**Kick-off: complete left leg for hip disarticulation**

We will build a whole artificial leg, from pelvic socket to shoe, for people who have lost the leg at the hip joint. They have no stump to drive it and move it with the pelvis alone. Prosthetics dealers will cast, fit, align and service it, so they must be able to adjust it and change worn modules with ordinary hand keys. We plan 150 a year.

What it must do:

- Carry a wearer of 100 kg: 1,200 N on heel or forefoot at every step, and 4,130 N once on the forefoot without breaking. It will go for test to ISO 10328, level P5.
- Bend at least 115° at the hip and 120° at the knee. The wearer must sit level on a chair and be able to kneel.
- Hold 100 N m of bending at the knee, from straight to 90°, and adapt to walking speed by itself.
- Weigh no more than 7 kg with sock and shoe.
- Go under trousers: thigh at most 160 mm wide, knee and shin at most 100 mm.
- Stand splashes and dust to IP54. If it needs charging, 120 hours must pass between charges.

What it must fit:

- The first wearer's knee centre is 530 mm above the floor. The shoe is size 43 with a 10 mm heel.
- Dealers stock the trade's four-screw pyramid coupling and tubes of 30 and 34 mm. Each coupling needs at least 6° of tilt either way.

This is a premium product. Function and weight come before cost, but waste does not.

We are a small precision workshop. We can pay for a mould only where a piece is the same for every wearer and cannot sensibly be made otherwise. Socket and thigh shape change with every wearer, so nothing there may depend on fixed tooling.

# The design

**What a step does to the leg**

I take three cases of 1,200 N. At toe-off the force acts 123 mm ahead of the shin's axis and leans back by 0.1. It passes the knee 73 mm in front, which makes 87 N m that press the knee straight. At the ankle tube's end the lever is 115 mm, or 137 N m. At heel strike the force acts 23 mm behind the axis and puts about 76 N m on the hip's extension stop. In single stance it leans inward by 0.11 but not forward, so it passes 106 mm behind the hip and puts about 126 N m on that stop. At the socket mount, 920 mm up, that is a lever of 99 mm and 119 N m sideways, the worst case for the upper leg.

**A hip on the front of the socket, with four links**

A hinge under the socket would lift that side of the seated wearer by at least its own 20 mm hub. I put it in front, 83 mm ahead of the knee axis, and lean the thigh tube 30° to join them. The ground force then passes behind the hip in all three cases and presses it straight. At toe-off it presses the knee straight too; when it falls behind the knee, the knee's brake must hold.

A single hinge is simpler, but the damper must fit a short housing. With a 23 mm lever, 130° of bend would need 2 × 23 × sin 65° = 42 mm of stroke, where only 66 mm lie between swivel and rod eye. In a four-bar the front link turns only about 36° against the thigh, and the stroke is 14 mm. The upper hinge is also skewed 6° down and 5° forward, which turns the leg outward in a step. The front link therefore needs ball joints. The pins at its ends are 10 mm thick. If the single-stance load grew to 4,130 N, pins of 8 mm would reach about 1,860 MPa at the upper end and 2,000 MPa at the lower, more than hardened 420 bears; 10 mm leaves about 950 and 1,020 MPa. Their bearings measure 19 mm outside, so the link's eyes are 25 mm, as 22 mm would leave only 1.5 mm of wall.

The upper axle is 10 mm. In single stance its worst ear carries about 4.4 kN: half of the rear link's 4.0 kN, and 112 N m over 47 mm. On 10 × 9 mm of bush that is 49 MPa. Two polyurethane bands start the swing with about 5 N m. A phenolic pad ends extension and a phenolic block ends flexion.

**Braking the hip**

The hip damper has a 14 mm bore and a 6 mm rod. At 280 bar its 126 mm² give 3.5 kN. Two needles set the damping from the front. A sleeve with eight ports sets the free swing, and so the step length. A sprung reserve piston takes the rod's volume and the oil's expansion.

**A knee that yields instead of driving**

A motor that worked against 100 N m at 150°/s would need 260 W, with a battery to match. An oil damper only has to be throttled. On a 27 mm crank its lever is 20 mm with the knee straight and 18 mm at 90°. An 18 mm piston at 250 bar gives 6.4 kN, so 115 N m remain at 90°. A hardened liner, 18 × 20.5 mm, bears that pressure with about 193 MPa of hoop stress.

Two rotary spools, one for each direction, meter the oil. Their ports run right through, so pressure does not push them sideways. I estimate 0.02 N m of seal friction. The 10 mm gear motors give 0.015 N m continuously and 0.04 N m at peak, so they work in short bursts. At 720°/s they cross the 120° range in 0.17 s.

The crank passes dead centre at 126°, so the damper cannot hold a kneeling wearer. A polyurethane pad in the frame's floor stops the knee at 135°. A second pad takes the 87 N m of toe-off.

**Getting the load into a soft pelvis**

The socket is carbon twill in epoxy, 6 mm thick, laid up on the wearer's own cast, with a silicone liner nested inside. A bolted plate would concentrate load at its screws. I laminate a 6 mm stainless plate between the plies and tie them together with roving through four holes. The hip hangs on one M8 screw and a dowel. Radial teeth lock its sideways tilt in 2.5° steps, because friction alone should not hold 119 N m.

**Tubes, couplings and foot**

The thigh tube is 30 × 2 mm in 7075. Single stance bends it with about 146 N m, and 146/1.155 gives 126 MPa. The hip's upper part, front link, angled adapters and ankle receiver are titanium grade 5, because they are slit, slotted or hollow where the moment is highest. The three pyramids are hardened 420 steel, since set screws bear on them. The foot's carbon leaves are bought, already tested to P5 for 100 kg. Developing our own for 150 feet a year makes no sense.

**What 150 a year asks of the shapes**

Most metal pieces are milled or turned, with skewed bores cut on an angle plate. The knee frame could be moulded in carbon, but that needs a mould and bonded bearing seats. Milled from 7075 bar, it has the knee seats and the damper's pin bored in line.

The thigh cover follows each wearer and each alignment, so it is sintered in PA12, as are the small plastic closures and cases. The clear shin protector is the same for all and gets a mould. It widens upward to leave it, and its catch holes are drilled afterwards, which saves side cores.

**Oil, leads and water**

The oil stays inside the two dampers, in bores and drilled ducts, so there are no hoses. The hip has no wiring. Seven small harnesses serve the knee. The one to the moving damper has a slack loop, and the gauge cable runs up inside the shin tube. Board and cell lie under a gasketed lid, the valve drive is potted, the tube is plugged and the frame drains.

**Building and servicing**

Each damper is built and filled before its joint. The hip, the knee and the foot are modules, joined by tubes and couplings. The knee's covers and the ankle cuff go on before the foot, and the thigh cover last. The mounting screw then joins leg and socket. The cell lies under four screws at the calf, which stays open for the charger. The hip needles are reached with the front thigh cover off. The step-length sleeve is reached from below, and the thigh tube must come off for that. I accept this because it is set at fitting.

**Check against the brief**

- 1,200 N per step: not yet shown for repeated loading. The stresses above are static, and fatigue, above all where the clamps grip the thigh tube at 126 MPa, must be worked out before release. The hip's upper part is the tightest titanium piece, at an estimated 210 MPa. To be tested.
- 4,130 N on the forefoot: the ankle spigot reaches 197 MPa, and the shin tube about 300 of some 500 MPa. This and P5 are to be tested.
- Hip 115°: met, 130°. Knee 120°: met, 135°.
- Level sitting and kneeling: to be tested.
- 100 N m to 90°: met by calculation, 115 N m at the worst angle. Beyond that it fades.
- Adapting to speed: to be tested.
- 7 kg: met by estimate. The modules add up to 6.2 kg.
- Widths: met, 143 of 160 mm at the thigh and about 86 of 100 mm over the protector.
- Knee centre, shoe, tubes and coupling: met, with 530 mm, size 43 on a 10 mm heel, 30 and 34 mm, and four-screw pyramids. Tilt: met, 7° in the coupling itself, and just over 6° where the receiver's rim meets a broad host over a fully peeled shim.
- IP54: to be tested.
- 120 hours: 1,500 mAh at an estimated 170 mAh a day lasts over eight days. To be tested.
- Hand keys: met for alignment, damping, step length and changing hip, knee or foot. The dampers themselves come back to the shop.
- No fixed tooling at socket and thigh: met, by the wearer's cast and powder printing.
- Cost: not costed.

Two weak spots remain. If the single-stance load grew to 4,130 N as well, the thigh tube would reach about 430 MPa, close to its yield. If P5 needs more margin there, the tube's wall must grow to 3 mm, which brings it to about 320 MPa. Parting of the socket's plies round the plate is not worked out, and only the roving guards against it. A laminated sample with its plate must carry 4,130 N in single stance before anyone walks on such a socket.

design.py (build123d, millimetres) builds the pieces and their assembly, and ends with product, the parts list, where each made piece names the folder of its shop programs. Its other words: bodies: what moves as one, the first standing still; joins: how the copies of a body hold; joints: a tree, each at 0 in the pose drawn; stops: copies that meet at the end of a range; loops: pins that close a linkage; springs: their two ends; cables: drawn only; order: each copy with the way it comes from, and how far; show: about six seconds of the product at work; stands: false if it is held, hung or bolted down; mounted: what a wall, door or bench holds; carries: the load of its use; yearly: how many are made in a year; spec: the ratings, loads, sizes and flows of such a product; drives: what moves each axis; harnesses: wires and cables with their ends, holds and runs, cut to length. Part 1 of 5:

FILE: design.py
"""Left hip disarticulation prosthesis: pelvic socket, spatial four-bar hydraulic hip, microprocessor knee, sensor tube and spring foot."""

from functools import cache
from math import acos, atan2, copysign, cos, degrees, dist, hypot, radians, sin, sqrt, tan

from build123d import *


# x points outward, y backward and z up; the knee axis and the shin tube stand over the origin.
SIDE, FRONT = Plane.YZ, Plane.XZ
X, Y, Z = Vector(1, 0, 0), Vector(0, 1, 0), Vector(0, 0, 1)
BOTH = (1, -1)
PITCH = {2: 0.4, 3: 0.5, 4: 0.7, 5: 0.8, 6: 1, 8: 1.25}  # ISO coarse threads
FINE, ROD_PITCH = 1, {5: 0.5, 6: 0.75, 8: 0.75}  # pitch of caps, plugs, pivot screws and pyramids; ISO fine threads of the piston rods
PRESS, PLAY, LAP, BOND = 0.03, 0.04, 0.02, 0.1  # on the diameter: press fit, running fit, ground fit that holds oil, glued seat
THROUGH = 400


def polar(length, angle, start=(0, 0)):
    return (start[0] + length * cos(radians(angle)), start[1] + length * sin(radians(angle)))


def heading(a, b):
    return degrees(atan2(b[1] - a[1], b[0] - a[0]))


def mid(point, x=0):
    """A point (y, z) of the side view, x off the leg's middle plane."""
    return Vector(x, *point)


def side_of(place, y, z):
    """A point of a tilted side view, in the upright one."""
    return tuple((place * Pos(0, y, z)).position)[1:]


# ---- Main heights
KNEE_Z, HIP_Z, ANKLE_Z = 530, 875, 88  # knee axis, upper hip hinge, neck of the foot's pyramid
TOE_OUT = 4

# ---- Socket. Rows of a sculpted body: z, x from, x to, y from, y to, fullness. Depths
PELVIS = [(845, -86, -50, 0, 26, 2.1), (852, -100, -34, -14, 38, 2.2), (863, -114, -6, -28, 50, 2.3), (878, -128, 33, -44, 62, 2.4), (893, -141, 55, -56, 72, 2.4),
          (922, -168, 71, -70, 82, 2.4), (955, -210, 77, -88, 86, 2.4), (997, -265, 65, -123, 85, 2.4), (1034, -281, 52, -127, 83, 2.4),
          (1070, -279, 50, -126, 83, 2.4), (1102, -272, 46, -119, 78, 2.4), (1118, -262, 36, -109, 70, 2.4), (1140, -246, 18, -93, 57, 2.4)]
FRAME_WALL, LINER_WALL = 6, 2.8
FRAME_TRIM = [(-42, 830), (-41, 875), (-39, 910), (-41, 955), (-50, 977), (-70, 986), (-100, 988), (-121, 993), (-129, 1020), (-126, 1049), (-110, 1061),
              (-59, 1067), (-10, 1077), (17, 1098), (32, 1118), (46, 1150)]
LINER_TRIM = [(-66, 830), (-60, 875), (-50, 912), (-47, 950), (-55, 971), (-74, 978), (-100, 980.5), (-130, 982.5), (-148, 987.5), (-160, 1018), (-156, 1050), (-138, 1064),
              (-100, 1069), (-59, 1074), (-14, 1084), (10, 1103), (25, 1122), (38, 1150)]
# Behind the crotch, floor and rear wall run on inward as a cup with a lip round the sitting bone
CUP_TRIM = [(-103, 830), (-104, 875), (-108, 930), (-121, 993), (-123, 1000)]  # seen from the front
CUP_FRONT, CUP_HEM = [(-30, -52, 0), (-85, -22, 40), (-112, 12, 0), (-150, 12, 0)], 6  # seen from above; the liner stands over the frame's edge
CREST_WINDOW = dict(at=(22, 1053), size=(14, 22), lean=-12)  # seen from the front
SIDE_WINDOW, SIDE_WINDOW_X = dict(at=(0, 943), size=(52, 51), lean=-8), 24  # seen from the side
BOSS = [(861, -21, 22, -30, 15, 4), (866, -28, 29, -44, 20, 4.5), (877, -30, 32, -68, 20, 5), (888, -30, 34, -85, 10, 5), (902, -30, 34, -91, 0, 4.5), (935, -30, 34, -93, -10, 4),
        (958, -29, 33, -106, -30, 3.5), (972, -24, 28, -108, -42, 3), (985, -12, 15, -101, -58, 2.5)]  # the swelling over the lamination plate
HINGE_ROOM = 14

# ---- Belt and straps
WAIST_CENTRE, WAIST_R = (-122, 166.5), 300  # the arc on which the straps cross the belly
BELT_T, BELT_START = 3, 2.5  # thickness; degrees from the arc's apex to the first bend
BELT_RUN = [(4, 297, 15), (4, 98.5, 145.5), (4, 297, 17), (48, 0, 0)]  # straight, inner radius, angle
BELT_EDGES = [(0, 996, 1044), (5, 988, 1052), (16, 983, 1057), (65, 981, 1049), (112, 991, 1049), (165, 1005, 1055), (215, 1010, 1058), (330, 1000, 1056), (490, 998, 1054)]  # run, lower, upper edge
BELT_SEAM = (4, 1, 0.3)  # the crease along its edges: how far in, width, depth
BELT_RIVETS = [(10, 1012), (10, 1040), (32, 1012), (32, 1040)]  # from the rear end, height
RIVET_D, RIVET_GRIP, RIVET_HOLE = 4, 7, 4.1
STUD_D, STUD_L, STUD_HEAD, STUD_WASHER = 5, 4.6, 12, 1
STRAPS = [(1039, 7.2, -0.6, 22.7), (1004, 5.1, 0.6, 19.7)]  # height, slope, turn along the belt, buckle's place on the straight
STRAP_W, STRAP_T, STRAP_TAIL, STRAP_EYE = 12.6, 1.6, 105, 9
STRAP_ARC, STUD_ANGLE = 10, -15.3  # degrees from the apex to the straight, and to the stud
TOOTH_PITCH, TOOTH_H, ARC_TEETH = 3, 1.2, 36

# ---- Thigh cover, flat behind so that the socket reaches the seat of a chair
THIGH = [(563, -42, 47, -50, 21, 2.8), (567, -46, 51, -55, 26, 2.8), (577, -49, 54, -61, 30, 2.8), (610, -54, 56, -77, 27, 2.7), (660, -58, 61, -101, 9, 2.6), (707, -62, 69, -121, -13, 2.5),
         (755, -68, 75, -137, -31, 2.5), (800, -68, 74, -143, -39, 2.5), (822, -64, 70, -139, -41, 2.5), (842, -58, 64, -129, -45, 2.6), (858, -51, 56, -115, -51, 2.8),
         (868, -44, 47, -104, -57, 2.7), (875, -33, 34, -95, -63, 2.5), (878, -22, 20, -89, -69, 2.3)]
COVER_WALL = 2.6
NOTCH = dict(x=(-35, 31), z=819, corner=19, lip=4)
KNEE_HOLLOW = [(-14, 555, 0), (-13, 642, 40), (50, 690, 0)]  # room for the calf to 3 degrees past the flexion stop
SADDLE_Z, SADDLE_T, SEAM_LEAN, SEAM_FOOT, SEAM_BEND = 642, 8, 13, 622, 800  # the shells clamp the thigh tube here
HIP_OPENING, ADAPTER_OPENING, COVER_SEAT = ((-30.6, 30.6), (-131, -47)), 630, 3  # each cover is printed to the alignment found on the trial leg
COVER_SCREWS = [(-44, 660), (47, 660), (-55, 770), (62, 770)]  # x, z

# ---- Knee frame and covers, from the knee axis
SHIN = [(-212, -23.5, 23.5, -24, 26, 2.2), (-195, -25, 25, -27, 32, 2.6), (-168, -25.5, 25.5, -31, 46, 3.2), (-130, -26, 26, -34, 62, 3.8), (-85, -26.5, 26.5, -35, 68, 4),
        (-55, -28, 28, -36, 68, 4), (-25, -29.5, 29.5, -36, 58, 4), (0, -30, 30, -35, 50, 4), (24, -30, 30, -34, 48, 4)]
CALF = [(-243, -24, 24, -25, 32, 2.2), (-200, -28.5, 28.5, -29, 37, 2.4), (-160, -34, 34, -34, 54, 2.7), (-125, -38, 38, -37.5, 67, 2.9), (-80, -40.5, 40.5, -39.3, 72, 3.1),
        (-56, -38.5, 38.5, -40, 72, 3.3), (-33, -36.5, 36.5, -40.5, 64, 3.6), (0, -38.5, 38.5, -41, 58, 3.6), (20, -39, 39, -40, 56, 3.6), (30, -38.5, 38.5, -38, 55, 3.6)]
GUARD = [*CALF[:4], (-80, -41, 41, -39.5, 72.5, 3.1), (-38, -42, 42, -41.3, 74, 3.25)]  # the protector widens on upward, so that it leaves its mould
SHIN_FACET, SHIN_FACET_DEPTH = [(0, -80, 14), (0, -110, 13), (0, -161, 3)], 0.5  # the sunk drop on the frame's front: x, z, radius
SHIELD_WALL, SHIELD_SEAM, CALF_OPENING = 2.2, 0.8, 55
PROTECTOR_PLAY, PROTECTOR_WALL = 0.3, 2
PROTECTOR_SKIN = PROTECTOR_PLAY + PROTECTOR_WALL
TONGUE = dict(half=24, slit=29, top=6, tip=-38)
SHIELD_TRIM = [(-60, 40, 0), (-60, -39, 0), (-27, -39, 0), (8, -88, 80), (46, -126, 25), (90, -126, 0), (90, -78, 0), (58, -74, 20), (27, -40, 40), (22, 12, 20), (-4, 40, 0)]
PROTECTOR_TOP = [(-60, -44, 0), (-31, -46, 8), (-22, -82, 20), (20, -87, 60), (90, -100, 0)]
CUFF = [(-255, -28.5, 28.5, -29, 36, 2.2), (-228, -31, 31, -31.5, 39, 2.3), (-200, -33, 33, -33.5, 42, 2.4)]
PROTECTOR_FOOT, SLEEVE_TOP, PROTECTOR_BACK = -241, -243, (16, 62)  # open behind, from y at its foot to y at the height of its top
PROTECTOR_CATCHES, CATCH_D, CATCH_H, CATCH_LEDGE = [(32, -99), (4, -215)], 4, 0.8, 0.5  # nubs on the shield's wings and in the cuff
GATE_Y, GATE_POCKET = GUARD[0][3] - 1.5, (4, 1)  # the protector's gate on its lower rim, and the pocket for its vestige in the cuff's ledge
SLEEVE_D, SLEEVE_WALL, SLEEVE_FOOT = 50, 2, 190  # the protector's clear lower tube, and its end over the floor

# ---- Foot, sock and shoe
FOOT = [(12, -34, 34, -190, 54, 2.8, 0.2), (20, -39, 39, -198, 61, 2.8, 0.2), (29, -40, 40, -196, 63, 2.8, 0.2), (38, -39, 39, -168, 64, 2.8, 0.17), (47, -38, 38, -125, 63, 2.8, 0.12),
        (60, -36, 36, -90, 59, 2.7, 0.06), (76, -33, 33, -58, 52, 2.5, 0), (92, -31.5, 31.5, -42, 44, 2.3, 0), (110, -30.5, 30.5, -35, 37, 2.1, 0), (150, -28, 28, -29, 30, 2, 0),
        (190, -27.5, 27.5, -27.5, 27.5, 2, 0), (228, -27.5, 27.5, -27.5, 27.5, 2, 0)]
SHELL_WALL, SHELL_TOP, SOCK_T, FOOT_CUFF_TOP, FOOT_CUFF_WALL = 2.8, 77, 1.2, 215, 3.2
TOE_RIB, HEEL_CATCH = 15, 7  # behind the forefoot spring's tip; over the heel spring's end
INSOLE = [(-230, 16, 0), (-105, 16, 150), (5, 26, 150), (90, 26, 0)]  # 10 mm heel
SOCK_BAND, SOCK_BAND_RIM = (184, 197), (2, 0.6)  # heights; width and height of its two beads
SOCK_CUFF, SOCK_RIBS = 199, (48, 0.7)  # where the ribbed cuff begins; count and height of the ribs
SHOE = [(12, -44.5, 44.5, -204, 69, 2.8, 0.2), (24, -45.5, 45.5, -204, 70, 2.8, 0.2), (35, -45.5, 45.5, -199, 70, 2.8, 0.2), (44, -44, 44, -168, 70, 2.8, 0.17), (54, -43, 43, -124, 68, 2.8, 0.12),
        (67, -42, 42, -92, 63, 2.7, 0.06), (83, -39, 39, -63, 56, 2.5, 0), (98, -37, 37, -49, 49, 2.3, 0), (122, -36, 36, -46, 42, 2.1, 0)]
SHOE_COLLAR = [(-90, 121, 0), (-43, 119, 6), (-28, 97, 4), (-10, 95, 10), (12, 80, 25), (45, 98, 15), (90, 98, 0)]
SOLE = [(0, -45, 45, -194, 70, 2.8, 0.2), (5, -48, 48, -206, 73, 2.8, 0.2), (16, -47.5, 47.5, -209, 72, 2.8, 0.2), (33, -46, 46, -203, 71, 2.8, 0.2)]
OUTSOLE_T, TOE_BUMPER = 4, [(-28, 2, 0), (28, 2, 0), (13, 29, 9), (-13, 29, 9)]
BUMPER_GROOVES, BUMPER_RIM = (5, 6, 4.2, 2), 3  # count, first height, pitch and width of the grooves between its ribs
SHOE_QUARTER = [(27, -128, 4), (70, -128, 0), (70, 25, 0), (27, 25, 0)]  # plain panels between the overlays, from above
SHOE_TONGUE = [(70, 0, 0), (70, 99, 0), (31, 99, 0), (19, 118, 26)]
SHOE_VAMP = [(11, -10, 0), (11, -138, 0), (33, -138, 4), (27, -180, 16)]
LACE_D, EYELETS = 4, [(20, -122, 56), (20, -106, 61), (19, -91, 68), (18, -77, 75), (17, -64, 82), (16, -54, 91)]  # x each side, y, z
LACE_BOW = [(0, -60, 97), (22, -62, 94), (41, -74, 70), (30, -82, 76), (2, -64, 98), (-20, -88, 80), (-42, -104, 56)]

# ---- Ratchet buckle: x along the strap, z away from the frame
BUCKLE_FOOT, BUCKLE_FLOOR, BUCKLE_GAP = ((-22, 16), (-9.5, 9.5)), 2.4, 13.4
BUCKLE_SCREWS, INSERT_D, BUCKLE_SIDE = (-8, 7), 4, BUCKLE_GAP / 2 - 0.25
PAWL_PIN, LEVER_PIN, BUCKLE_PIN_D, BUCKLE_PIN_L = (-8, 7.8), (5, 10), 2.5, 19.5  # x, z
PAWL_TAB, PAWL_TIP = -24, -2.05  # the tip parks a tooth just behind the place where the lever's first tooth comes down
PAWL_SPRING, PAWL_BRIDGE = (-16, 7), (-19, -13)  # foot of the spring; the bridge over the strap that carries it
PAWL_COIL = (4.5, 0.5, 6.5)  # outside, wire, fitted length: 4 N on the tab free a slack strap
PAWL_LIFT, LEVER_LIFT, LEVER_REST, LEVER_PADDLE = 14, 111, 13, ((10, 23), 2.4)
LEVER_TEETH, LEVER_TOOTH_ANGLES = (4.1, 5.7), (135, 170, 205)  # root and tip radius
LEVER_FLOAT, LEVER_SLOT = 1.4, 45  # length and slope of the slots in which the lever's pin rides back over the strap's teeth
LEVER_COIL, LEVER_LEGS = (4, 0.6, 8, 0.7), ((-34, 9), (65.4, 7.5))  # mean diameter, wire, turns, pitch; heading and length of the legs on base and paddle
LEVER_WIND = 360 * LEVER_COIL[2] + LEVER_LEGS[1][0] - LEVER_LEGS[0][0] - 180
LEVER_COIL_L, LEVER_BRIDGE = LEVER_COIL[3] * LEVER_WIND / 360, ((12, 15), (8.05, 9.3))

# ---- Modular pyramid and its four-screw receiver (the trade's standard coupling), from the pyramid's neck
PYRAMID_NECK, PYRAMID_H, PYRAMID_FLANK, PYRAMID_CORNERS = 12.5, 11, 14, 22
PYRAMID_ROOT = 2.5
DOME_R, DOME_D, DOME_H, DOME_FLATS = 22, 33, 6.2, 30
PYRAMID_SHIM = 0.3  # peeled in steps of 0.012, or 4 degrees, until the flanks draw up square to the joint's axis
PYRAMID_SEAT = DOME_H + PYRAMID_SHIM
DOME_CENTRE = -sqrt(DOME_R**2 - PYRAMID_CORNERS**2 / 4)
PYRAMID_THREAD, PYRAMID_STUB = 20, 9.3  # the dome's flange, drawn tight by its flats with 100 N m, takes the bending
PYRAMID_BORE, PYRAMID_HOLLOW = 6, (12, 10)  # at the hip a ball-end key slants through these to the ported sleeve
RECEIVER_D, RECEIVER_BORE, RECEIVER_FACE, RECEIVER_ROOF, RECEIVER_BEVEL = 44, 25, -4, 13, 2
RECEIVER_ROOM, RECEIVER_CORNER = 26, 6.5  # square, so that the pyramid tilts 7 degrees toward each screw
ALIGN_D, ALIGN_L, ALIGN_HEIGHT = 8, 14, 6.5  # M8 set screws, square to the flanks
ADAPTER_H, ADAPTER_SLEEVE, ADAPTER_DEPTH = 23, 35, 26  # to the tube's end
CLAMP_LUG, CLAMP_SEAT, CLAMP_SLIT, CLAMP_ROOT = (20, 11.5, 13), 6, 3, 6  # the lug's width, reach and height; middle to screw head; the slit and its end
THIGH_TUBE_D, SHIN_TUBE_D, TUBE_WALL = 30, 34, 2  # the trade's standard tubes

# ---- Hip linkage, in the housing's side view (y, z) from the lower hinge
UPPER_LINK, FRONT_LINK, LOWER_LINK, REAR_LINK, ROD_LEVER = 27, 67, 56, 108, 23
HIP_PITCH, REAR_LEAN, UPPER_DROP, LEVER_RISE = 10, 4, 8, 15  # at full extension
SKEW_DOWN, SKEW_FORWARD = 6, 5  # outer end of the upper hinge: turns the leg 6 degrees outward in a step
HIP_SWING = 120  # of the upper hinge, for 130 degrees of flexion
LOWER_HINGE, UPPER_HINGE = (0, 0), polar(REAR_LINK, 90 - REAR_LEAN)
UPPER_BALL = polar(UPPER_LINK, 180 + UPPER_DROP, UPPER_HINGE)
DIAGONAL = hypot(*UPPER_BALL)
LOWER_BALL = polar(LOWER_LINK, heading(LOWER_HINGE, UPPER_BALL) + degrees(acos((DIAGONAL**2 + LOWER_LINK**2 - FRONT_LINK**2) / (2 * DIAGONAL * LOWER_LINK))))
ROD_BALL = polar(ROD_LEVER, LEVER_RISE, LOWER_BALL)
SWIVEL, BAND_PIN, HIP_PYRAMID = (-18.5, -20), (-34, -17), (-15, -48)  # 166 mm of build height to the pyramid's tip
SKEW = Vector(1, -tan(radians(SKEW_FORWARD)), -tan(radians(SKEW_DOWN))).normalized()
REAR_SKEW = SKEW.rotate(Axis.X, REAR_LEAN - HIP_PITCH)
EAR_SEAT = Plane(Z * REAR_LINK, REAR_SKEW, REAR_SKEW.cross(Z))  # the rear link's front view, square to that hinge
AXLE_D, AXLE_L, BUSH_D, LOWER_PIN_X = 8, 58, 10, 26
UPPER_AXLE_D, UPPER_AXLE_L, UPPER_BUSH_D, BUSH_FLANGE, END_PLAY = 10, 57, 12, 1, 0.05  # the flanges take the thrust
UPPER_BUSH, LOWER_BUSH, SWIVEL_BUSH = (UPPER_AXLE_D, UPPER_BUSH_D, 10, 18), (AXLE_D, BUSH_D, 7.5, 15), (AXLE_D, BUSH_D, 9.5, 15)  # ISO 3547: bore, outside, length, flange
PIN_HEAD = (15.2, 1.5)  # counterbore for the heads, which centre each ball in its gap
AXLE_WAIST, AXLE_WAIST_L = 1, 4.8  # off the diameter: the lock screw's tip stands in it
GE10, GE6 = (10, 19, 9, 6, 16), (6, 14, 6, 4, 10)  # ISO 12240 spherical bearings: bore, outside, inner width, outer width, ball. Full flexion uses up the 12 degrees of tilt of the upper one

# ---- Upper part, upright, from the upper hinge
UPPER_W, UPPER_SLOT, HUB_R, HUB_FACE, HUB_BOSS, FORK_R = 33, 20, 10, 18, 14, 10
TOWER_BACK, TOWER_FRONT, TOWER_TOP, TOWER_CORNER = -3, -17, 64, 11
TOWER_BALL = polar(UPPER_LINK, 180 + UPPER_DROP + HIP_PITCH)
SLOT_FLOOR, SLOT_TOP = -12, 26
FLEXION_STOP, FLEXION_LEAN, FLEXION_TURN = (5.5, 15.5), 33.3, 10  # its heights, and the slant at which the front link lands flat on it
FLEXION_SEAT = Pos(mid(TOWER_BALL)) * Rot(FLEXION_LEAN + 90, -FLEXION_TURN, 0)
MOUNT_SCREW_Z, MOUNT_DOWEL_Z, MOUNT_TILT, MOUNT_SEAT = 45, 27, 5, -11  # the curved slot sets the sideways tilt about the dowel
# Radial teeth on the block lock that tilt in steps; 119 N m of single stance press their flanks with 70 MPa
SERRATION_R, SERRATION_PITCH, SERRATION_COUNT, SERRATION_ANGLE = (24, 31), 2.5, 15, 60
SERRATION_H, SERRATION_ROOT, SERRATION_RUN_OUT = 0.55, 0.15, (0.5, 1.2)  # over and under the block's face; run-out of the block's and the upper part's grooves
MOUNT_BLOCK, MOUNT_BLOCK_T, MOUNT_BLOCK_CORNER = ((-14, 14), (20, 59)), 9, 5  # welded along both sides and the top
PLATE_W, PLATE_T, PLATE_TOP, PLATE_CORNER, PLATE_HOLE = 50, 6, 64, 20, 9  # the round ends stay under the inner plies
PLATE_RUN = [(39.5, 6, 62), (44, 0, 0)]  # straight, inner radius, angle
PLATE_TIES, TIE_D = [(s, x) for s in (67, 81) for x in (-10, 10)], 8  # run, x: carbon roving through these holes ties the inner plies to the outer ones

# ---- Rear link, front link, housing
HIP_W, HIP_GAP, LUG_W, EAR_R, EDGE_R = 59, 39, 43.9, 9, 1.4
LOWER_EAR, UPPER_EAR, EAR_STEP = LUG_W / 2 + END_PLAY + BUSH_FLANGE, HUB_FACE + END_PLAY + BUSH_FLANGE, (10, 6.5)  # inner faces; where the upper ears thicken, under the hinge, and on what radius
FORK_GAP, FORK_ROOT, BRIDGE_FOOT, BRIDGE_FRONT = 41, 44, 14, 5  # the skewed arms still clear the upper part at full flexion
EYE_R, LINK_W, LINK_SLOT, LINK_SLOT_FLOOR = 12.5, (12, 19), 10, ROD_BALL[0] - 8  # the front link at its upper and its lower eye
HOUSING = [(HIP_PYRAMID[1] + PYRAMID_SEAT, -19, 19, -37, 5, 2.4), (-36, -23, 23, -43, 7.5, 2.9), (-28, -26.5, 26.5, -48, 9.5, 3.5), (-12, -29, 29, -51, 10.5, 4), (20, -29.5, 29.5, -54, 10.5, 4.4), (56, -28.5, 28.5, -55, 10.5, 4.6)]
HOUSING_ROOM, HOUSING_WINDOW, HOUSING_CORNER, HOUSING_RECESS = (-44.5, -5.5), (-32.5, 1), 6.5, 3  # y of the damper's room; z of the front window
LINK_LEDGE = LOWER_BALL[1] - EYE_R - 3
# At full extension a spur of the front link lands under the upper part. A 1200 N heel strike then puts 1.5 kN on the pad, 1.7 kN on the lower ball and 3.2 kN on the upper one
PAD_T, STOP_PAD = 3, ((-4.5, 4.5), (15, 26))  # across; along the belly from the upper ball
BELLY = UPPER_DROP + degrees(acos((HUB_R - FORK_R) / UPPER_LINK)) - 90
STOP_SEAT = Pos(mid(UPPER_BALL)) * Rot(BELLY, 0, 0) * Pos(0, 0, -FORK_R - PAD_T)
SPUR = [(*side_of(STOP_SEAT, along, -radius), radius) for along, radius in ((STOP_PAD[1][1], 2.5), (13.3, -3.5))]  # its tip and its hollow root
INSERT_WALL, INSERT_CATCH = 2.3, (-41, -9)
BAND_X, BAND_T, BAND_WALL = 13.5, 5, 3
PIVOT_THREAD, PIVOT_PIN, TRUNNION_X = (8, 8), (6, 6), 19.3  # diameter, length
PIVOT_KEY, SLEEVE_KEY, NEEDLE_KEY, BUTTON_KEY, PLUG_KEY = (4, 3), (2.5, 3), (2, 2), (2.5, 1.6), 6  # hexagon sockets: flats, depth
CAP_THREAD_L, CAP_SEAL, PISTON_RING_Z, SEAL_LEAD = 4.5, 1.4, 2.8, 20  # both dampers; the slope that leads each seal into its bore
SQUEEZE, SEAL_ROOM = 0.2, 1.4  # an O-ring's squeeze and the width of its room, as shares of its cord
BACKUP_T = {1: 0.8, 1.5: 1}  # by cord: the PTFE ring that closes the gap on an O-ring's dry side
HIP_RING, KNEE_RING, RING_CORD = (12, 2.3), (16.2, 2), (13, 1.8)  # piston rings: inside, width; the O-ring under the knee's
HIP_RING_GROOVE, KNEE_RING_GROOVE = (11.6, 2.4), (13.1, 2.2)  # root, width: the O-ring is squeezed 14% and fills 75%
GLAND, GLAND_LIP, ROD_SEAL_L, WIPER_L = 4, (3, 0.8), 3, 2  # lip seal and wiper: over the rod's diameter; the rim behind which the seal snaps
RELIEF_L, RELIEF_R, ROD_NECK = 1, 0.5, 1.2  # rounded thread reliefs of the rods
CHECK_PLUG, FILL_SCREW, BONDED_T = (5, 6), (4, 6), 1  # thread, length: each head is drawn down on a bonded seal
CHECK_FACE, FILL_FACE = (10, 2), (8, 2.5)  # the spot faces for these seals

# ---- Hip damper, along its rod from the swivel
HIP_DAMPER_L = dist(SWIVEL, ROD_BALL)
HIP_BODY_W, HIP_BODY_Y, HIP_BODY_Z, HIP_BLOCK_TOP = 24, (-24, 11.5), (-11, 36.5), 29
HIP_BORE, HIP_ROD_D, SLEEVE_OD, SLEEVE_STUB, HIP_CAP_THREAD = 14, 6, 18, 8, 20
SLEEVE_Z, HIP_PISTON_Z, HIP_EYE_NECK, ROD_COLLAR = (-2.3, 26.4), (18.5, 24), 14.5, (10, 1.5)
SUMP_Z, SLEEVE_PORT_Z = -5.5, 24.8  # floor of the room under the sleeve, which the swing throttle's bore enters; the sleeve's upper ports
HIP_ROD = (HIP_ROD_D, 8, 5, HIP_PISTON_Z, HIP_DAMPER_L - HIP_EYE_NECK, 7)  # diameter, threads for piston and eye, piston, shoulder, length in the eye
HIP_ROD_EDGE, HIP_ROD_WAIST, HIP_ROD_KEY = 0.1, 4, (4, 3)  # the eye is drawn onto the rod's shoulder with 4.5 N m, against a key in the rod's foot
PORT_COUNT, PORT_FIRST, PORT_PITCH, PORT_TURN = 8, 3, 2, 18  # the sleeve's grooves, each with one port; the next port opens as the last one shuts
PORT_SET = 4  # the port that stands at the return channel
DUCT_D, DUCT_MOUTH = 2.8, (2.92, 3.2)  # a 3 mm ball is pressed into each reamed mouth
CHECK_SEAT, CHECK_ROOM, CHECK_BALL, BYPASS_ROOM, BYPASS_NECK = 2, 4.2, 3, 3.6, 3.5
HIP_VALVE_X, HIP_GALLERY_Y, HIP_SEAT_Y, HIP_LINK_Y = 7.5, -9.5, -12.5, -14.5
THROTTLE_Z, HIP_CHECK_Z, RETURN_CHECK_Z, UPPER_PORT_Z = -4.2, 4.2, 22.5, 25.5
THROTTLE_THREAD, THROTTLE_PITCH, THROTTLE_HEAD, THROTTLE_SEAL, THROTTLE_TAPER, STUB_SEAL_Z = 6, 0.5, 3, 7, 3, -8.5
THROTTLE_CONE = (THROTTLE_HEAD + 1.6, 30)  # depth and slope of the lead-in from the thread, which the O-ring clears, to its reamed bore
RESERVE_AT, RESERVE_D, RESERVE_FLOOR, RESERVE_THREAD, RESERVE_PITCH = (-17.3, 13.6), 10, 10.8, 11, 0.5  # a sprung piston along x keeps the oil at 1 to 2 bar
RESERVE_PISTON, RESERVE_PLUG, RESERVE_CUP, RESERVE_SEAL, RESERVE_SPARE, RESERVE_KEY = (-1, 5.5), 2.5, (7.3, 8.5), 4.2, 2, 3
RESERVE_NOSE_D = 8.6  # the spring reaches into the nose, and the oil passes round it to the duct
RESERVE_TRAVEL = RESERVE_PISTON[0] + HIP_BODY_W / 2 - RESERVE_PLUG  # the rod's volume takes 5.1 of it, warm oil the rest
RESERVE_SPRING, HIP_FILL = (7, 0.7, RESERVE_TRAVEL + RESERVE_CUP[1]), Vector(0, -17, HIP_BODY_Z[0])
CHECK_LIFT, CHECK_SPRING = sqrt(CHECK_BALL**2 - CHECK_SEAT**2) / 2, (3, 0.2, 2.5)  # ball's centre over its seat; the spring opens at 0.25 bar
CHECK_REST, PLUG_SUNK = 2, 1.7  # spring's foot over the seat
CHECK_TIP = CHECK_FACE[1] - BONDED_T + CHECK_PLUG[1]  # from the body's face to the plug's tip, which holds the spring
CHECK_DEPTH = CHECK_TIP + CHECK_SPRING[2] + CHECK_REST
THROTTLE_SHUT, THROTTLE_OPEN = 265, 360  # degrees from a needle's setting to its seat, and to its stop on the front insert
# Oil leaves the pressed chamber through that side's throttle, passes the reserve at low pressure, and enters the other chamber through its bypass.
HIP_DUCTS = [  # mouth, direction, depth
    (Vector(0, HIP_GALLERY_Y, HIP_BODY_Z[0]), Z, RETURN_CHECK_Z - HIP_BODY_Z[0]),  # return channel, open to the sleeve's ports
    (Vector(-HIP_VALVE_X, HIP_GALLERY_Y, HIP_BODY_Z[0]), Z, HIP_CHECK_Z + 2 - HIP_BODY_Z[0]),  # lower chamber's gallery
    (Vector(HIP_VALVE_X, HIP_GALLERY_Y, HIP_BODY_Z[0]), Z, UPPER_PORT_Z - 1.8 - HIP_BODY_Z[0]),  # upper chamber's gallery
    *[(Vector(side * HIP_VALVE_X, HIP_LINK_Y, HIP_BODY_Z[0]), Z, z - HIP_BODY_Z[0]) for side, z in zip(BOTH, (RESERVE_AT[1], HIP_CHECK_Z))],  # each throttle to its bypass, one on to the reserve
    (Vector(HIP_BODY_W / 2, HIP_LINK_Y - 0.3, 0), -X, HIP_BODY_W / 2 + HIP_VALVE_X),  # throttle to throttle
    (Vector(HIP_BODY_W / 2, HIP_LINK_Y, RETURN_CHECK_Z + 1.5), -X, HIP_BODY_W / 2),  # return check valve to the upper port
    (Vector(HIP_VALVE_X + 0.5, HIP_BODY_Y[0], UPPER_PORT_Z - 0.8), Y, 21),  # upper port
]

# ---- Knee, in the side view from its axis
KNEE_FLEXION, VALVE_TURN = 135, 120
KNEE_CRANK = 27  # the damper's lever is 20 at full extension, 22 at 80 degrees and 18 at 90, where 100 N m take 217 bar
KNEE_PYRAMID, KNEE_PIN, DAMPER_PIN = (-9, 30), polar(KNEE_CRANK, 36), (0, -168)
HEAD_W, HEAD_R, HEAD_LUG_W, HEAD_SLOT, HEAD_SLOT_FLOOR = 36, 16, 24, 10.8, KNEE_PIN[0] - 8.5
HEAD_BOSS_D, HEAD_FACE, HEAD_LOCK_X = 24, 21.45, 14.5
KNEE_AXLE_D, KNEE_AXLE_L, NEEDLE = 12, 65, (12, 16, 10)  # HK1210, packed with grease between thrust washer and cap
CHEEK_X, CHEEK_R, SEAT_D, SEAT_END, SEAT_FLANGE = 22.5, 20, 22, 35.6, (24, 29)
CAP_SEAT, AXLE_CAP_D, AXLE_CAP_THREAD, AXLE_CAP_PITCH = 37.6, 22, 14, 0.75
AXLE_CAP, PIN_CAP = (1.8, 4.7), (2.8, 7)  # height of the head, length of the shank
KNEE_LEDGE, KNEE_PAD = 1, ((-18, 18), (-32, -21))  # 87 N m at toe-off press it with 9 MPa, and it gives 0.2
# At full flexion the heels of the head's lugs land on a pad in the frame's floor: kneeling with 150 N m presses it with 23 MPa, and it gives about a degree
KNEEL_PAD, HEAD_HEEL_R = ((-12.5, 12.5), (-36, -18)), 3  # x, z
HEAD_HEEL = side_of(Rot(KNEE_FLEXION, 0, 0), HEAD_HEEL_R - HEAD_R, KNEEL_PAD[1][0])
KNEE_EYE_W, PIN_SEAT_X, BUTTON_D = 10.4, (16.15, 24.8), 14  # the damper's foot has 0.3 of end play over its bushes' flanges
FRAME_BACK, CLAMP_D, SHIN_TUBE_TOP, DRAIN_D, TUBE_PLUG_T = 22, 42, -191, 3.5, 6
DRAIN_Z = SHIN_TUBE_TOP + DRAIN_D / 2 + 0.5
FRAME_POCKETS = [  # floor, and half of the outline as seen from behind
    (-20.5, [(CHEEK_X, 40), (CHEEK_X, -60), (21, -146, 9), (PIN_SEAT_X[0], -158, 9), (PIN_SEAT_X[0], -186, 8.5)]),
    (-27.5, [(16, -38, 8.5), (16, -150, 8.5)]),
    (-31.5, [(10, -40, 8.5), (10, -120, 8.5)])]
ANGLE_MAGNET, ANGLE_SENSOR, ANGLE_SCREWS = (30, 3), ((14, 22), (-26, -6), 5), [(18, -16), (18, -22.5)]

# ---- Sealed bay for board and cell, square to the damper at its rearmost, from its lower pin
BAY = Pos(mid(DAMPER_PIN)) * Rot(degrees(acos(KNEE_CRANK / -DAMPER_PIN[1])) - 90, 0, 0)
BAY_W, BAY_Z, BAY_WALL, BAY_FRONT, BAY_FLOOR, BAY_RIM, BAY_BACK = 50, (9, 116.5), 2, 37, 38.5, 45, 56
BAY_ROOM, BAY_CORNER, BAY_SCREWS = ((-20.5, 20.5), (19, 107)), 3, [(-21.5, 13.8), (21.5, 13.8), (-12, 113), (12, 113)]
# The lid lands on the case, and squeezes a sponge cord in its groove by 0.8 with 40 N in all; that bows it by 0.12
GASKET, GASKET_GROOVE, GASKET_LINE = (2.4, 3), (2.5, 2.2), 2.25  # width and height; their middle, outward from the room
BAY_EARS, EAR_T, BAY_SEAT = [(25.6, -44), (16, -193)], 3, 3.5
CABLE_SEAL, CABLE_SQUEEZE, GAUGE_HOLE = (34, 4), 0.6, (-8, 6)
SERVO_LEAD_D, GAUGE_CABLE_D, ANGLE_LEAD_D = 2.7, 2.6, 1.5
BAY_CABLES, CABLE_Y = {"J4": (-13, GAUGE_CABLE_D), "J3": (-1, SERVO_LEAD_D), "J5": (9.5, ANGLE_LEAD_D)}, 41  # socket: x, diameter
MAIN_BOARD, MAIN_BOARD_AT, MAIN_HOLES = (40, 62, 1), (43.5, 63), [(-17, 28), (17, -28)]
CELL, CELL_PAD, CELL_RIB, COIL = (34, 8, 48), 1, (6.4, 1, 0.5), (20, 1.2)
CHARGER_MAGNET, CHARGER_REACH = (6, 2), 18
VIBRATOR, VIBRATOR_AT = (10, 3), (14.5, BAY_FLOOR, 101)
BEEPER_AT, SOUND_HOLE, SOUND_VENT = (13, 14.5), 3, (7, 0.3)  # on the main board; a membrane lets its sound out and keeps water off
BOARD_CORNER, BOARD_HOLE, BOARD_WASHER = 1.5, 2.4, (5, 1.2)
POWER_NETS, VIBRATOR_NETS, ANGLE_NETS = ["CELL", "GND", "NTC"], ["VBAT", "VIB"], ["VSENSE", "KNEE", "GND"]  # pins of the JST SH plugs
COIL_NETS = ["COIL_A", "-", "-", "AC2"]
SERVO_NETS, MOTOR_NETS = ["VSERVO", "GND", "E1", "E2", "F2", "F1", "HALL_E", "HALL_F"], ["EXT_A", "EXT_B", "FLEX_B", "FLEX_A"]
PROBE_NETS = ["OIL", "GND"]  # the last two pins of the servo lead's plug at the main board
GAUGE_NETS = ["VSENSE", "GND", "BEND_P", "BEND_N", "LOAD_P", "LOAD_N"]

# ---- Knee damper, along its rod from its lower pin
KNEE_DAMPER_L = dist(DAMPER_PIN, KNEE_PIN)
BLOCK_W, BLOCK_Y, BLOCK_FOOT, BLOCK_TOP = 30, (-17, 31), 4.5, 62
KNEE_BORE, KNEE_ROD_D, CYLINDER_BORE, CYLINDER_OD, CYLINDER_THREAD, KNEE_CAP_THREAD = 18, 8, 22, 27, 27, 24
LINER_Z, CYLINDER_Z, KNEE_PISTON_Z, KNEE_EYE_NECK = (44, 109), (53.5, 122), (98.5, 106.5), 16  # the piston stays clear of the cap even without the stop pad
LINER_OD, LINER_SEAT, LINER_LAND, LINER_PORTS = 20.5, 5, 1.5, (4, 2.5)  # lengths of its pressed foot and its centring land; count and size of the upper ports
CYLINDER_NOSE, CYLINDER_SEAL = 3, (24.4, 0.8)  # the cylinder's foot is screwed down on the block, with an O-ring in its face
KNEE_ROD = (KNEE_ROD_D, 6, 6, KNEE_PISTON_Z, KNEE_DAMPER_L - KNEE_EYE_NECK, 9)
SPRING_POCKET, SPRING_FLOOR = 17, 32.5
RETURN_SPRING = (16.5, 1.2, KNEE_PISTON_Z[0] - SPRING_FLOOR)  # under the piston: 18 N on the straight knee, 32 N at 60 degrees; a step swings its stress by 350 MPa
KNEE_VALVE_X, KNEE_CHECK_Y, KNEE_VALVE_Y, KNEE_CHECK_SEAT = 6, 16.5, 24, 2.4
KNEE_PORTS = [(51, 7), (42, 3.5)]  # height and end of the extension duct, into the gallery round the liner, and of the flexion duct, into the spring's pocket
KNEE_CHECKS = [(Vector(side * BLOCK_W / 2, KNEE_CHECK_Y, z), -X * side) for side, (z, _) in zip(BOTH, KNEE_PORTS)]
STORE_Z, STORE_D, STORE_FLOOR, STORE_THREAD, STORE_PISTON = 19, 22, 27.5, 24, (-3, 13.5)  # spring-loaded accumulator, 1.6 to 2.3 bar
KNEE_DUCTS = [
    *[(Vector(side * KNEE_VALVE_X, BLOCK_Y[1], z), -Y, BLOCK_Y[1] - end) for side, (z, end) in zip(BOTH, KNEE_PORTS)],  # from both valves of a side to the cylinder
    (Vector(0, KNEE_CHECK_Y, BLOCK_TOP), -Z, BLOCK_TOP - STORE_Z - STORE_D / 2 + 0.5),  # from the accumulator to both check valves
]
STORE_PLUG, STORE_CUP, STORE_SEAL, STORE_SPARE, KNEE_FILL = 4.5, (17, 15.2), 11, 3, Vector(BLOCK_W / 2, KNEE_CHECK_Y, 35)
STORE_TRAVEL = STORE_PISTON[0] - BLOCK_Y[0] - STORE_PLUG  # the rod's volume takes 5.8 of it, oil that is 85 K warmer the rest
STORE_SPRING = (16.5, 1.8, STORE_TRAVEL + STORE_CUP[1])
PROBE, PROBE_AT = (3, 8), Vector(-11.5, BLOCK_Y[1], 34)  # a thermistor beside the flexion valve's drain, where the oil is hottest
CLIP_W, CLIP_T, CLIP_REACH, CLIP_SCREW = 5, 0.8, 5.5, Vector(11.5, BLOCK_Y[1], 28)
CLIP_EYE = (-CLIP_REACH, SERVO_LEAD_D / 2 + CLIP_T)
SPOOL_D, SPOOL_LAP, SPOOL_FOOT, SPOOL_TOP, SPOOL_HUB, TANG = 6, 0.01, 37.5, 69, 5, 1.5
SPOOL_PORT, SPOOL_PORTS_Z = 2.5, [z - 1.3 for z, _ in KNEE_PORTS]  # a port at each duct's height, so that one spool fits either side
SPOOL_GROOVES, SPOOL_DRAIN_Z = [z + 1.4 for z, _ in reversed(KNEE_PORTS)], 55.4  # two grooves even the pressure round the spool, one drains the room under its seal
# The port shuts at 45 degrees; its tapered vee meters on to 113. Under 80 N m the knee yields at 150 degrees a second at 65, and at 10 at 100
VEE_R, VEE_CENTRE, VEE_ARC, VEE_RISE, VEE_FLANK = 2.75, polar(0.5, -54), (-5, 86), 0.8, 45  # the eccentric arc of its root; height over the port's middle
MOTOR_D, MOTOR_L, MOTOR_SHAFT, MOTOR_Z = 10, 22, 2.5, 70
CASE_W, CASE_Y, CASE_TOP, CASE_FOOT, CASE_SCREWS = 34.4, (17.5, 30.3), 88, 2, [(-10, 14.5), (10, 14.5)]
HOOD_WALL, HOOD_BACK, HOOD_TOP = 1.2, 34.8, 107
SERVO_BOARD, SERVO_BOARD_AT, SERVO_HOLES = (34, 34, 1), (CASE_Y[1], 79.5), [(-13.8, 2.5), (13.8, 2.5)]
SPOOL_SEAL_Z, SPOOL_MAGNET, SPOOL_MAGNET_Z, TANG_DEPTH = 58, (8, 2.5), 63.5, 2.5  # the magnet is on the spool itself, so the gears' play is not read
SPOOL_SQUEEZE = 0.12  # its seal holds only the accumulator's pressure, and must turn lightly

# ---- Ankle and foot springs, in the foot's side view
ANKLE_SHOULDER, ANKLE_TOP, ANKLE_FLOOR = 21, 76, 19
ANKLE_BORE, ANKLE_ROOT = (16, 27), 1
ANKLE_PIN, ANKLE_PIN_Z = (4, 35), 25  # backs up the bond; it lies across the leg, where the tube is not bent, so far over the tube's end
GAUGES, GAUGES_Z = (SHIN_TUBE_D - 2 * TUBE_WALL - PLAY, 0.3, 12), ANKLE_TOP + 8  # a foil round the tube's bore, clear of the spigot
FOOT_BLOCK, FOOT_BLOCK_T, FOOT_BLOCK_BEVEL, FOOT_SCREWS = ((-21, 21), (-19, 29)), 16, 1.5, [(-13, -9), (13, -9), (-13, 20), (13, 20)]
FORE_T, FORE_TIP, FORE_W = 10, 4.5, 44
FORE_START = (30, ANKLE_Z - PYRAMID_SEAT - FOOT_BLOCK_T - FORE_T / 2)
FORE_RUN = [(48, 70, 24), (43, 70, -24), (50, 0, 0)]  # straight, inner radius, angle
HEEL_T, HEEL_W, HEEL_START = 5, 40, -152
HEEL_RUN = [(38, 120, 7), (67, 120, -7), (66, 0, 0)]
FORE_CORNERS, HEEL_CORNERS = (6, 14), (8, 19)
SOLE_BOLTS, TOE_SPLIT, FOOT_SCREW_HOLE = [(-11, -136), (11, -136)], (8, 22), 6.6
WEDGE_RUNS, WEDGE_W = ((4, 48), (135, 185)), 15  # along the forefoot and the heel spring; between the screw heads

# ======== Where the units stand
KNEE = Pos(0, 0, KNEE_Z)

TUBE_LEAN = 30  # the thigh tube runs forward, so that the hip lies ahead of the load line and the knee behind it
TUBE_FOOT = (KNEE_PYRAMID[0], KNEE_Z + KNEE_PYRAMID[1] + ADAPTER_H)
TUBE_HEAD = (Rot(HIP_PITCH, 0, 0) * Pos(mid(HIP_PYRAMID) - mid(UPPER_HINGE) - Z * ADAPTER_H)).position  # from the upper hinge
THIGH_TUBE_L = (HIP_Z + TUBE_HEAD.Z - TUBE_FOOT[1]) / cos(radians(TUBE_LEAN))
ADAPTER_SEATS = [Pos(0, 0, ADAPTER_H) * Rot(*turn) for turn in ((TUBE_LEAN - HIP_PITCH, 0, 0), (TUBE_LEAN, 0, 180))]  # hip, knee: both lugs to the front
THIGH_TUBE = Pos(mid(TUBE_FOOT)) * Rot(TUBE_LEAN, 0, 0)
UPPER = Pos(0, TUBE_FOOT[0] - THIGH_TUBE_L * sin(radians(TUBE_LEAN)) - TUBE_HEAD.Y, HIP_Z)
HIP = UPPER * Rot(HIP_PITCH, 0, 0) * Pos(-mid(UPPER_HINGE))
REAR = HIP * Rot(-REAR_LEAN, 0, 0)
HIP_DAMPER_SEAT = Pos(mid(SWIVEL)) * Rot(heading(SWIVEL, ROD_BALL) - 90, 0, 0)
HIP_DAMPER = HIP * HIP_DAMPER_SEAT
DAMPER_SEAT = Pos(mid(DAMPER_PIN)) * Rot(heading(DAMPER_PIN, KNEE_PIN) - 90, 0, 0)
KNEE_DAMPER = KNEE * DAMPER_SEAT
STANCE = Rot(0, 0, TOE_OUT)
PYRAMIDS = [HIP * Pos(mid(HIP_PYRAMID)) * Rot(180, 0, 0), KNEE * Pos(mid(KNEE_PYRAMID)), STANCE * Pos(0, 0, ANKLE_Z)]
STRAP_PLACES = [Pos(*WAIST_CENTRE, z) * Rot(0, 0, turn) * Rot(0, -slope, 0) for z, slope, turn, _ in STRAPS]
STUDS = [place * Rot(0, 0, STUD_ANGLE) * Pos(0, -WAIST_R - STRAP_T, 0) * Rot(90, 0, 0) for place in STRAP_PLACES]
BUCKLES = [place * Rot(0, 0, STRAP_ARC) * Pos(row[3], BUCKLE_FLOOR - WAIST_R, 0) * Rot(90, 0, 0) for place, row in zip(STRAP_PLACES, STRAPS)]
FACING_BACK = Rot(0, 0, 180) * Rot(90, 0, 0)  # a board upright, its parts to the rear
MAIN_SEAT = BAY * Pos(mid(MAIN_BOARD_AT)) * Rot(90, 0, 0)
VIBRATOR_SEAT = BAY * Pos(VIBRATOR_AT) * FACING_BACK
SOUND_VENT_SEAT = MAIN_SEAT * Pos(*BEEPER_AT, MAIN_BOARD_AT[0] - BAY_FLOOR) * Rot(180, 0, 0)
CLAMP_FOOT = Pos(0, 0, SHIN[0][0]) * Rot(0, 180, 0)
SERVO_SEAT = Pos(mid(SERVO_BOARD_AT)) * FACING_BACK


# ======== Sketches and features that many pieces share


def outline(plane, corners):
    """A polygon; a third number rounds that corner."""
    with BuildSketch(plane) as sketch:
        with BuildLine():
            Polyline(*[c[:2] for c in corners], close=True)
        make_face()
        for u, v, *radius in corners:
            if any(radius):
                fillet(sketch.vertices().sort_by_distance((u, v, 0))[0], radius[0])
    return sketch.sketch


def mirrored(corners):
    return [*corners, *[(-u, *rest) for u, *rest in reversed(corners)]]


def panel(plane, u, v, radius=0):
    return outline(plane, [(u[0], v[0], radius), (u[1], v[0], radius), (u[1], v[1], radius), (u[0], v[1], radius)])


def wrapped(plane, circles):
    """The outline that runs anticlockwise from circle to circle (u, v, radius) on their tangents; a negative radius is a hollow, 0 a corner."""
    runs = []
    for a, b in zip(circles, [*circles[1:], circles[0]]):
        out = heading(a, b) - degrees(acos((a[2] - b[2]) / dist(a[:2], b[:2])))
        runs.append((polar(a[2], out, a), polar(b[2], out, b), out))
    with BuildSketch(plane) as sketch:
        with BuildLine():
            for k, (start, end, out) in enumerate(runs):
                Line(start, end)
                if radius := circles[k][2]:
                    turn = (out - runs[k - 1][2]) % copysign(360, radius)
                    ThreePointArc(runs[k - 1][1], polar(radius, out - turn / 2, circles[k]), start)
        make_face()
    return sketch.sketch


def prism(sketch, way, start, end, mode=Mode.ADD):
    """Extrudes a sketch along a direction, from start to end."""
    extrude(sketch.moved(Location(way * start)), end - start, dir=way, mode=mode)


def across(sketch, width=THROUGH, mode=Mode.ADD):
    """Extrudes a side view evenly about the middle plane."""
    prism(sketch, X, -width / 2, width / 2, mode)


def turned(profile, at=(0, 0, 0), way=Z, mode=Mode.ADD):
    """Revolves (diameter, length) corners about an axis."""
    seat = Plane(at, z_dir=way)
    half = outline(Plane(at, x_dir=seat.x_dir, z_dir=-seat.y_dir), [(d / 2, *rest) for d, *rest in profile])
    revolve(half, Axis(at, way), mode=mode)


def post(at, way, d, length, mode=Mode.ADD):
    turned([(0, 0), (d, 0), (d, length), (0, length)], at, way, mode)


def hole(at, way, *steps, lead=0.0, point=False):
    """A stepped hole of (diameter, depth) from its mouth, with a lead-in chamfer, and a 140 degree drill point if asked."""
    profile, top = [(0, 0), (steps[0][0] + 2 * lead, 0)][: 2 if lead else 1], lead
    for d, depth in steps:
        profile += [(d, top), (d, depth)]
        top = depth
    turned([*profile, (0, top + point * steps[-1][0] / 2 * tan(radians(20)))], at, way, Mode.SUBTRACT)


def tapped(at, way, d, depth):
    """A blind ISO thread, with the tap drill three pitches deeper."""
    hole(at, way, (d, depth), (round(d - PITCH[d] + 0.01, 1), depth + 3 * PITCH[d]), point=True)


def cross_hole(point, d, width=THROUGH / 4, lead=0.0):
    """A hole along x through a point of the side view, with a lead-in at each face."""
    half = [(d + 2 * lead, width / 2), (d, width / 2 - lead)][: 2 if lead else 1]
    turned([(0, width / 2), *half, *[(size, -s) for size, s in reversed(half)], (0, -width / 2)], mid(point), X, Mode.SUBTRACT)


def shank(d, start, end, first=0.0, last=0.0):
    """Corners of one diameter of a turned piece, with its end chamfers; negative ones widen a bore."""
    way = copysign(1, end - start)
    return [*([(d - 2 * first, start)] if first else []), (d, start + way * abs(first)), (d, end - way * abs(last)), *([(d - 2 * last, end)] if last else [])]


def seal_lead(d, mouth):
    """The length of the cone that leads a seal from a mouth into its bore."""
    return (mouth - d) / 2 / tan(radians(SEAL_LEAD))


def seal_cone(at, way, depth, d, mouth):
    """Cuts that cone, so deep in a stepped hole."""
    end = depth + seal_lead(d, mouth)
    turned([(0, depth), (mouth, depth), (d, end), (0, end)], at, way, Mode.SUBTRACT)


def threaded(d, tip, shoulder, pitch=None):
    """Corners of an outside thread from its chamfered tip to the relief at its shoulder."""
    pitch, way = pitch or PITCH[d], copysign(1, shoulder - tip)
    end = shoulder - way * 1.6 * pitch
    return [*shank(d, tip, end, 0.6 * pitch), *shank(d - 1.3 * pitch, end, shoulder)]


def countersunk(at, way, d, depth):
    """For an ISO 10642 screw."""
    hole(at, way, (1.1 * d, depth), lead=0.57 * d)


def hex_socket(z, way, flats, depth):
    prism(outline(Plane.XY.offset(z), [polar(flats / sqrt(3), 60 * k) for k in range(6)]), Z * way, 0, depth, Mode.SUBTRACT)


def sharp_edges(solid):
    """The edges at which two faces meet at an angle."""
    sides = {}
    for face in solid.faces():
        for edge in face.edges():
            sides.setdefault(edge, []).append(face.normal_at(edge @ 0.5))
    return [edge for edge, normals in sides.items() if normals[0].get_angle(normals[-1]) > 20]


def groove(d, root, centre, width):
    return [(d, centre - width / 2), (root, centre - width / 2), (root, centre + width / 2), (d, centre + width / 2)]


def eased(rows, marks, where):
    """The row at a place between the marks, on curves that pass through all rows and never overshoot them."""
    rates = [[(v - u) / (t - s) for u, v in zip(a, b)] for a, b, s, t in zip(rows, rows[1:], marks, marks[1:])]
    slopes = [rates[0], *([2 * p * q / (p + q) if p * q > 0 else 0 for p, q in zip(a, b)] for a, b in zip(rates, rates[1:])), rates[-1]]
    k = min(max(sum(m <= where for m in marks), 1), len(rows) - 1) - 1
    h = marks[k + 1] - marks[k]
    t = (where - marks[k]) / h
    return [(1 + 2 * t) * (1 - t) ** 2 * a + t * (1 - t) ** 2 * h * p + t * t * (3 - 2 * t) * b + t * t * (t - 1) * h * q for a, b, p, q in zip(rows[k], rows[k + 1], slopes[k], slopes[k + 1])]


def girth(z, x0, x1, y0, y1, fullness, egg=0.0, count=28):
    """Points round one row, from the back; fullness 2 is an ellipse, 4 nearly square."""
    points = []
    for k in range(count):
        u, v = polar(1, 97 + 360 * k / count)
        reach = (abs(u) ** fullness + abs(v) ** fullness) ** (-1 / fullness)
        points.append(Vector((x0 + x1) / 2 + (x1 - x0) / 2 * u * reach * (1 - egg * v * reach), (y0 + y1) / 2 + (y1 - y0) / 2 * v * reach, z))
    return points


def sculpted(rows, grow=0.0, past=(0, 0), count=22):
    """A loft through the rows, grown square to its skin; past moves its lower and upper end outward."""
    marks = [0]
    for a, b in zip(rows, rows[1:]):
        marks.append(marks[-1] + hypot(b[0] - a[0], sum(abs(v - u) for u, v in zip(a[1:5], b[1:5])) / 3))
    grid = [girth(*eased(rows, marks, marks[-1] * i / (count - 1))) for i in range(count)]
    wires = []
    for i, ring in enumerate(grid):
        below, above = grid[max(i - 1, 0)], grid[min(i + 1, count - 1)]
        points = [p + (ring[(j + 1) % len(ring)] - ring[j - 1]).cross(above[j] - below[j]).normalized() * grow for j, p in enumerate(ring)]
        if i in (0, count - 1):
            level = sum(p.Z for p in points) / len(points) + (past[1] if i else -past[0])
            points = [Vector(p.X, p.Y, level) for p in points]
        wires.append(Wire(Edge.make_spline(points, periodic=True, parameters=list(range(len(points) + 1)))))
    return Solid.make_loft(wires)


def beyond(line, level, lift=0.0):
    """The side view between a line (y, z, radius) and a height."""
    return outline(SIDE, [*[(y, z + lift, r) for y, z, r in line], (line[-1][0], level), (line[0][0], level)])


def seated(at, way):
    """The place of a round piece whose z points along a direction."""
    return Plane(at, z_dir=way).location


def both_sides(point, x):
    """On each side of the leg, z pointing away from its middle plane."""
    return [seated(mid(point, side * x), X * side) for side in BOTH]


# ======== Socket


def trim_sketch(line):
    """All that lies outward of a trim line, seen from the front."""
    with BuildSketch(FRONT) as sketch:
        with BuildLine():
            Spline(*line)
            Polyline(line[-1], (120, line[-1][1]), (120, line[0][1]), line[0])
        make_face()
    return sketch.sketch


def trimmed(line, hem=0.0):
    """All that lies outward of the front's trim line, and the cup."""
    with BuildPart() as kept:
        prism(trim_sketch([(x - hem, z) for x, z in CUP_TRIM]), Y, -THROUGH, THROUGH)
        front = [(x - hem / 2, y - hem, r) for x, y, r in CUP_FRONT]
        prism(outline(Plane.XY, [*front, (front[-1][0], THROUGH / 2), (front[0][0], THROUGH / 2)]), Z, CUP_TRIM[0][1] + 1, CUP_TRIM[-1][1] - 1, Mode.INTERSECT)
        prism(trim_sketch(line), Y, -THROUGH, THROUGH)
    return kept.part


def window_sketch(plane, at, size, lean):
    with BuildSketch(plane) as sketch:
        with Locations(at):
            Ellipse(*size, rotation=lean)
    return sketch.sketch


def pelvis(depth):
    """The wearer's cast, so far under the frame's outer face."""
    return sculpted(PELVIS, -depth)


def hip_seat():
    """The flat on which the hip's upper part lies, and the room for its hinge."""
    with BuildPart() as seat:
        prism(panel(FRONT, (-UPPER_W / 2 - 2, UPPER_W / 2 + 2), (-20, TOWER_TOP + 2), TOWER_CORNER + 2), Y, -40, TOWER_BACK + 0.2)
        post(-X * HIP_W, X, 2 * HINGE_ROOM, 2 * HIP_W)
    return seat.part.moved(UPPER)


@cache
def frame_laminate():
    """Carbon twill in epoxy, laminated under vacuum on the wearer's cast, with the hip's plate between its inner and outer plies."""
    with BuildPart() as frame:
        add(pelvis(0))
        add(sculpted(BOSS))
        add(hip_seat(), mode=Mode.SUBTRACT)
        for place in BUCKLES:
            extrude(panel(Plane(place), *BUCKLE_FOOT, 3), 6, dir=-Plane(place).z_dir)
        rivets = belt_rivets()
        pad = [(min(v) - 9, max(v) + 9) for v in ([p.X for p in rivets], [p.Z for p in rivets])]
        prism(panel(FRONT, *pad, 6), Y, rivets[0].Y - RIVET_GRIP - 1, rivets[0].Y - BELT_T)
        add(pelvis(FRAME_WALL), mode=Mode.SUBTRACT)
        add(trimmed(FRAME_TRIM), mode=Mode.INTERSECT)
        prism(window_sketch(FRONT, **CREST_WINDOW), Y, -THROUGH, -30, Mode.SUBTRACT)
        prism(window_sketch(SIDE, **SIDE_WINDOW), X, SIDE_WINDOW_X, THROUGH, Mode.SUBTRACT)
        add(plate_bed().moved(UPPER), mode=Mode.SUBTRACT)
        for place in BUCKLES:
            seat = Plane(place)
            extrude(panel(seat, *BUCKLE_FOOT, 3), 6, dir=seat.z_dir, mode=Mode.SUBTRACT)
        for at in rivets:  # the inner heads lie sunk under the liner
            hole(at - Y * RIVET_GRIP, -Y, (RIVET_D * 2, 2 * FRAME_WALL))
    return frame.part


def insert_places():
    return [place * Pos(x, 0, 0) for place in BUCKLES for x in BUCKLE_SCREWS]


def make_pelvic_frame():
    with BuildPart() as frame:
        add(frame_laminate())
        for place in insert_places():
            hole(place.position, -Plane(place).z_dir, (INSERT_D + BOND, 2 * FRAME_WALL))
        for at in belt_rivets():
            hole(at, -Y, (RIVET_HOLE, RIVET_GRIP + 1))
    return frame.part


def liner_body(depth):
    """The cast with the bulge that plugs the frame's side window, so far under the liner's outer face."""
    window = {**SIDE_WINDOW, "size": [half - depth for half in SIDE_WINDOW["size"]]}
    with BuildPart() as body:
        add(pelvis(depth))
        prism(window_sketch(SIDE, **window), X, SIDE_WINDOW_X, THROUGH, Mode.INTERSECT)
        add(pelvis(FRAME_WALL + BOND + depth))
    return body.part


def make_liner():
    with BuildPart() as liner:
        add(liner_body(0))
        add(liner_body(LINER_WALL), mode=Mode.SUBTRACT)
        add(trimmed(LINER_TRIM, CUP_HEM), mode=Mode.INTERSECT)
    return liner.part


def along_strip(run, thickness, start, way, length):
    """Place and heading on the middle line of a bent strip, so far from its start. run: straight, inner radius, angle (anticlockwise)."""
    for straight, radius, angle in run:
        start, length = polar(min(straight, length), way, start), max(length - straight, 0)
        if angle and length:
            r = copysign(radius + thickness / 2, angle)
            turn = copysign(min(abs(angle), degrees(length / abs(r))), angle)
            start, way, length = polar(r, way + turn - 90, polar(r, way + 90, start)), way + turn, max(length - r * radians(turn), 0)
    return start, way


def strip_length(run, thickness):
    return sum(straight + (radius + thickness / 2) * radians(abs(angle)) for straight, radius, angle in run)


def belt_section(length):
    """The upright plane across the belt, so far from its front end; its x points away from the wearer."""
    run = [(straight, radius, -angle) for straight, radius, angle in BELT_RUN]
    start = polar(-run[0][0], 180 - BELT_START, polar(WAIST_R - BELT_T / 2, 270 - BELT_START, WAIST_CENTRE))
    at, way = along_strip(run, BELT_T, start, 180 - BELT_START, length)
    return Plane(at, x_dir=polar(1, way + 90), z_dir=polar(1, way))


def belt_edges(length):
    return eased(BELT_EDGES, [row[0] for row in BELT_EDGES], length)[1:]


def belt_holes():
    """Run, height and diameter of the holes for the studs and the rear rivets."""
    studs = [(BELT_RUN[0][0] + (WAIST_R - BELT_T / 2) * radians(-90 - BELT_START - heading(WAIST_CENTRE, tuple(p.position))), p.position.Z, STUD_D + 0.5) for p in STUDS]
    return studs + [(strip_length(BELT_RUN, BELT_T) - back, z, RIVET_HOLE) for back, z in BELT_RIVETS]


def belt_rivets():
    return [belt_section(s).from_local_coords((BELT_T / 2, z, 0)) for s, z, _ in belt_holes()[len(STUDS):]]


def belt_seams(length):
    low, high = belt_edges(length)
    return low + BELT_SEAM[0], high - BELT_SEAM[0]


def make_belt():
    length, face, (inset, width, depth) = strip_length(BELT_RUN, BELT_T), BELT_T / 2, BELT_SEAM
    stations = [0, 2, 5, 9, 14, *[20 + (length - 20) * k / 56 for k in range(57)]]

    def section(s):
        low, high = belt_edges(s)
        creases = [corner for z in belt_seams(s) for corner in ((face, z - width / 2), (face - depth, z), (face, z + width / 2))]
        return outline(belt_section(s), [(-face, low), (face, low), *creases, (face, high), (-face, high)])

    with BuildPart() as belt:
        loft([section(s) for s in stations])
        low, high = belt_seams(inset)
        extrude(panel(belt_section(inset), (face - depth, BELT_T), (low + 2 * width, high - 2 * width)), width / 2, both=True, mode=Mode.SUBTRACT)
        for s, z, d in belt_holes():
            hole(belt_section(s).from_local_coords((BELT_T, z, 0)), -belt_section(s).x_dir, (d, 2 * BELT_T))
    return belt.part
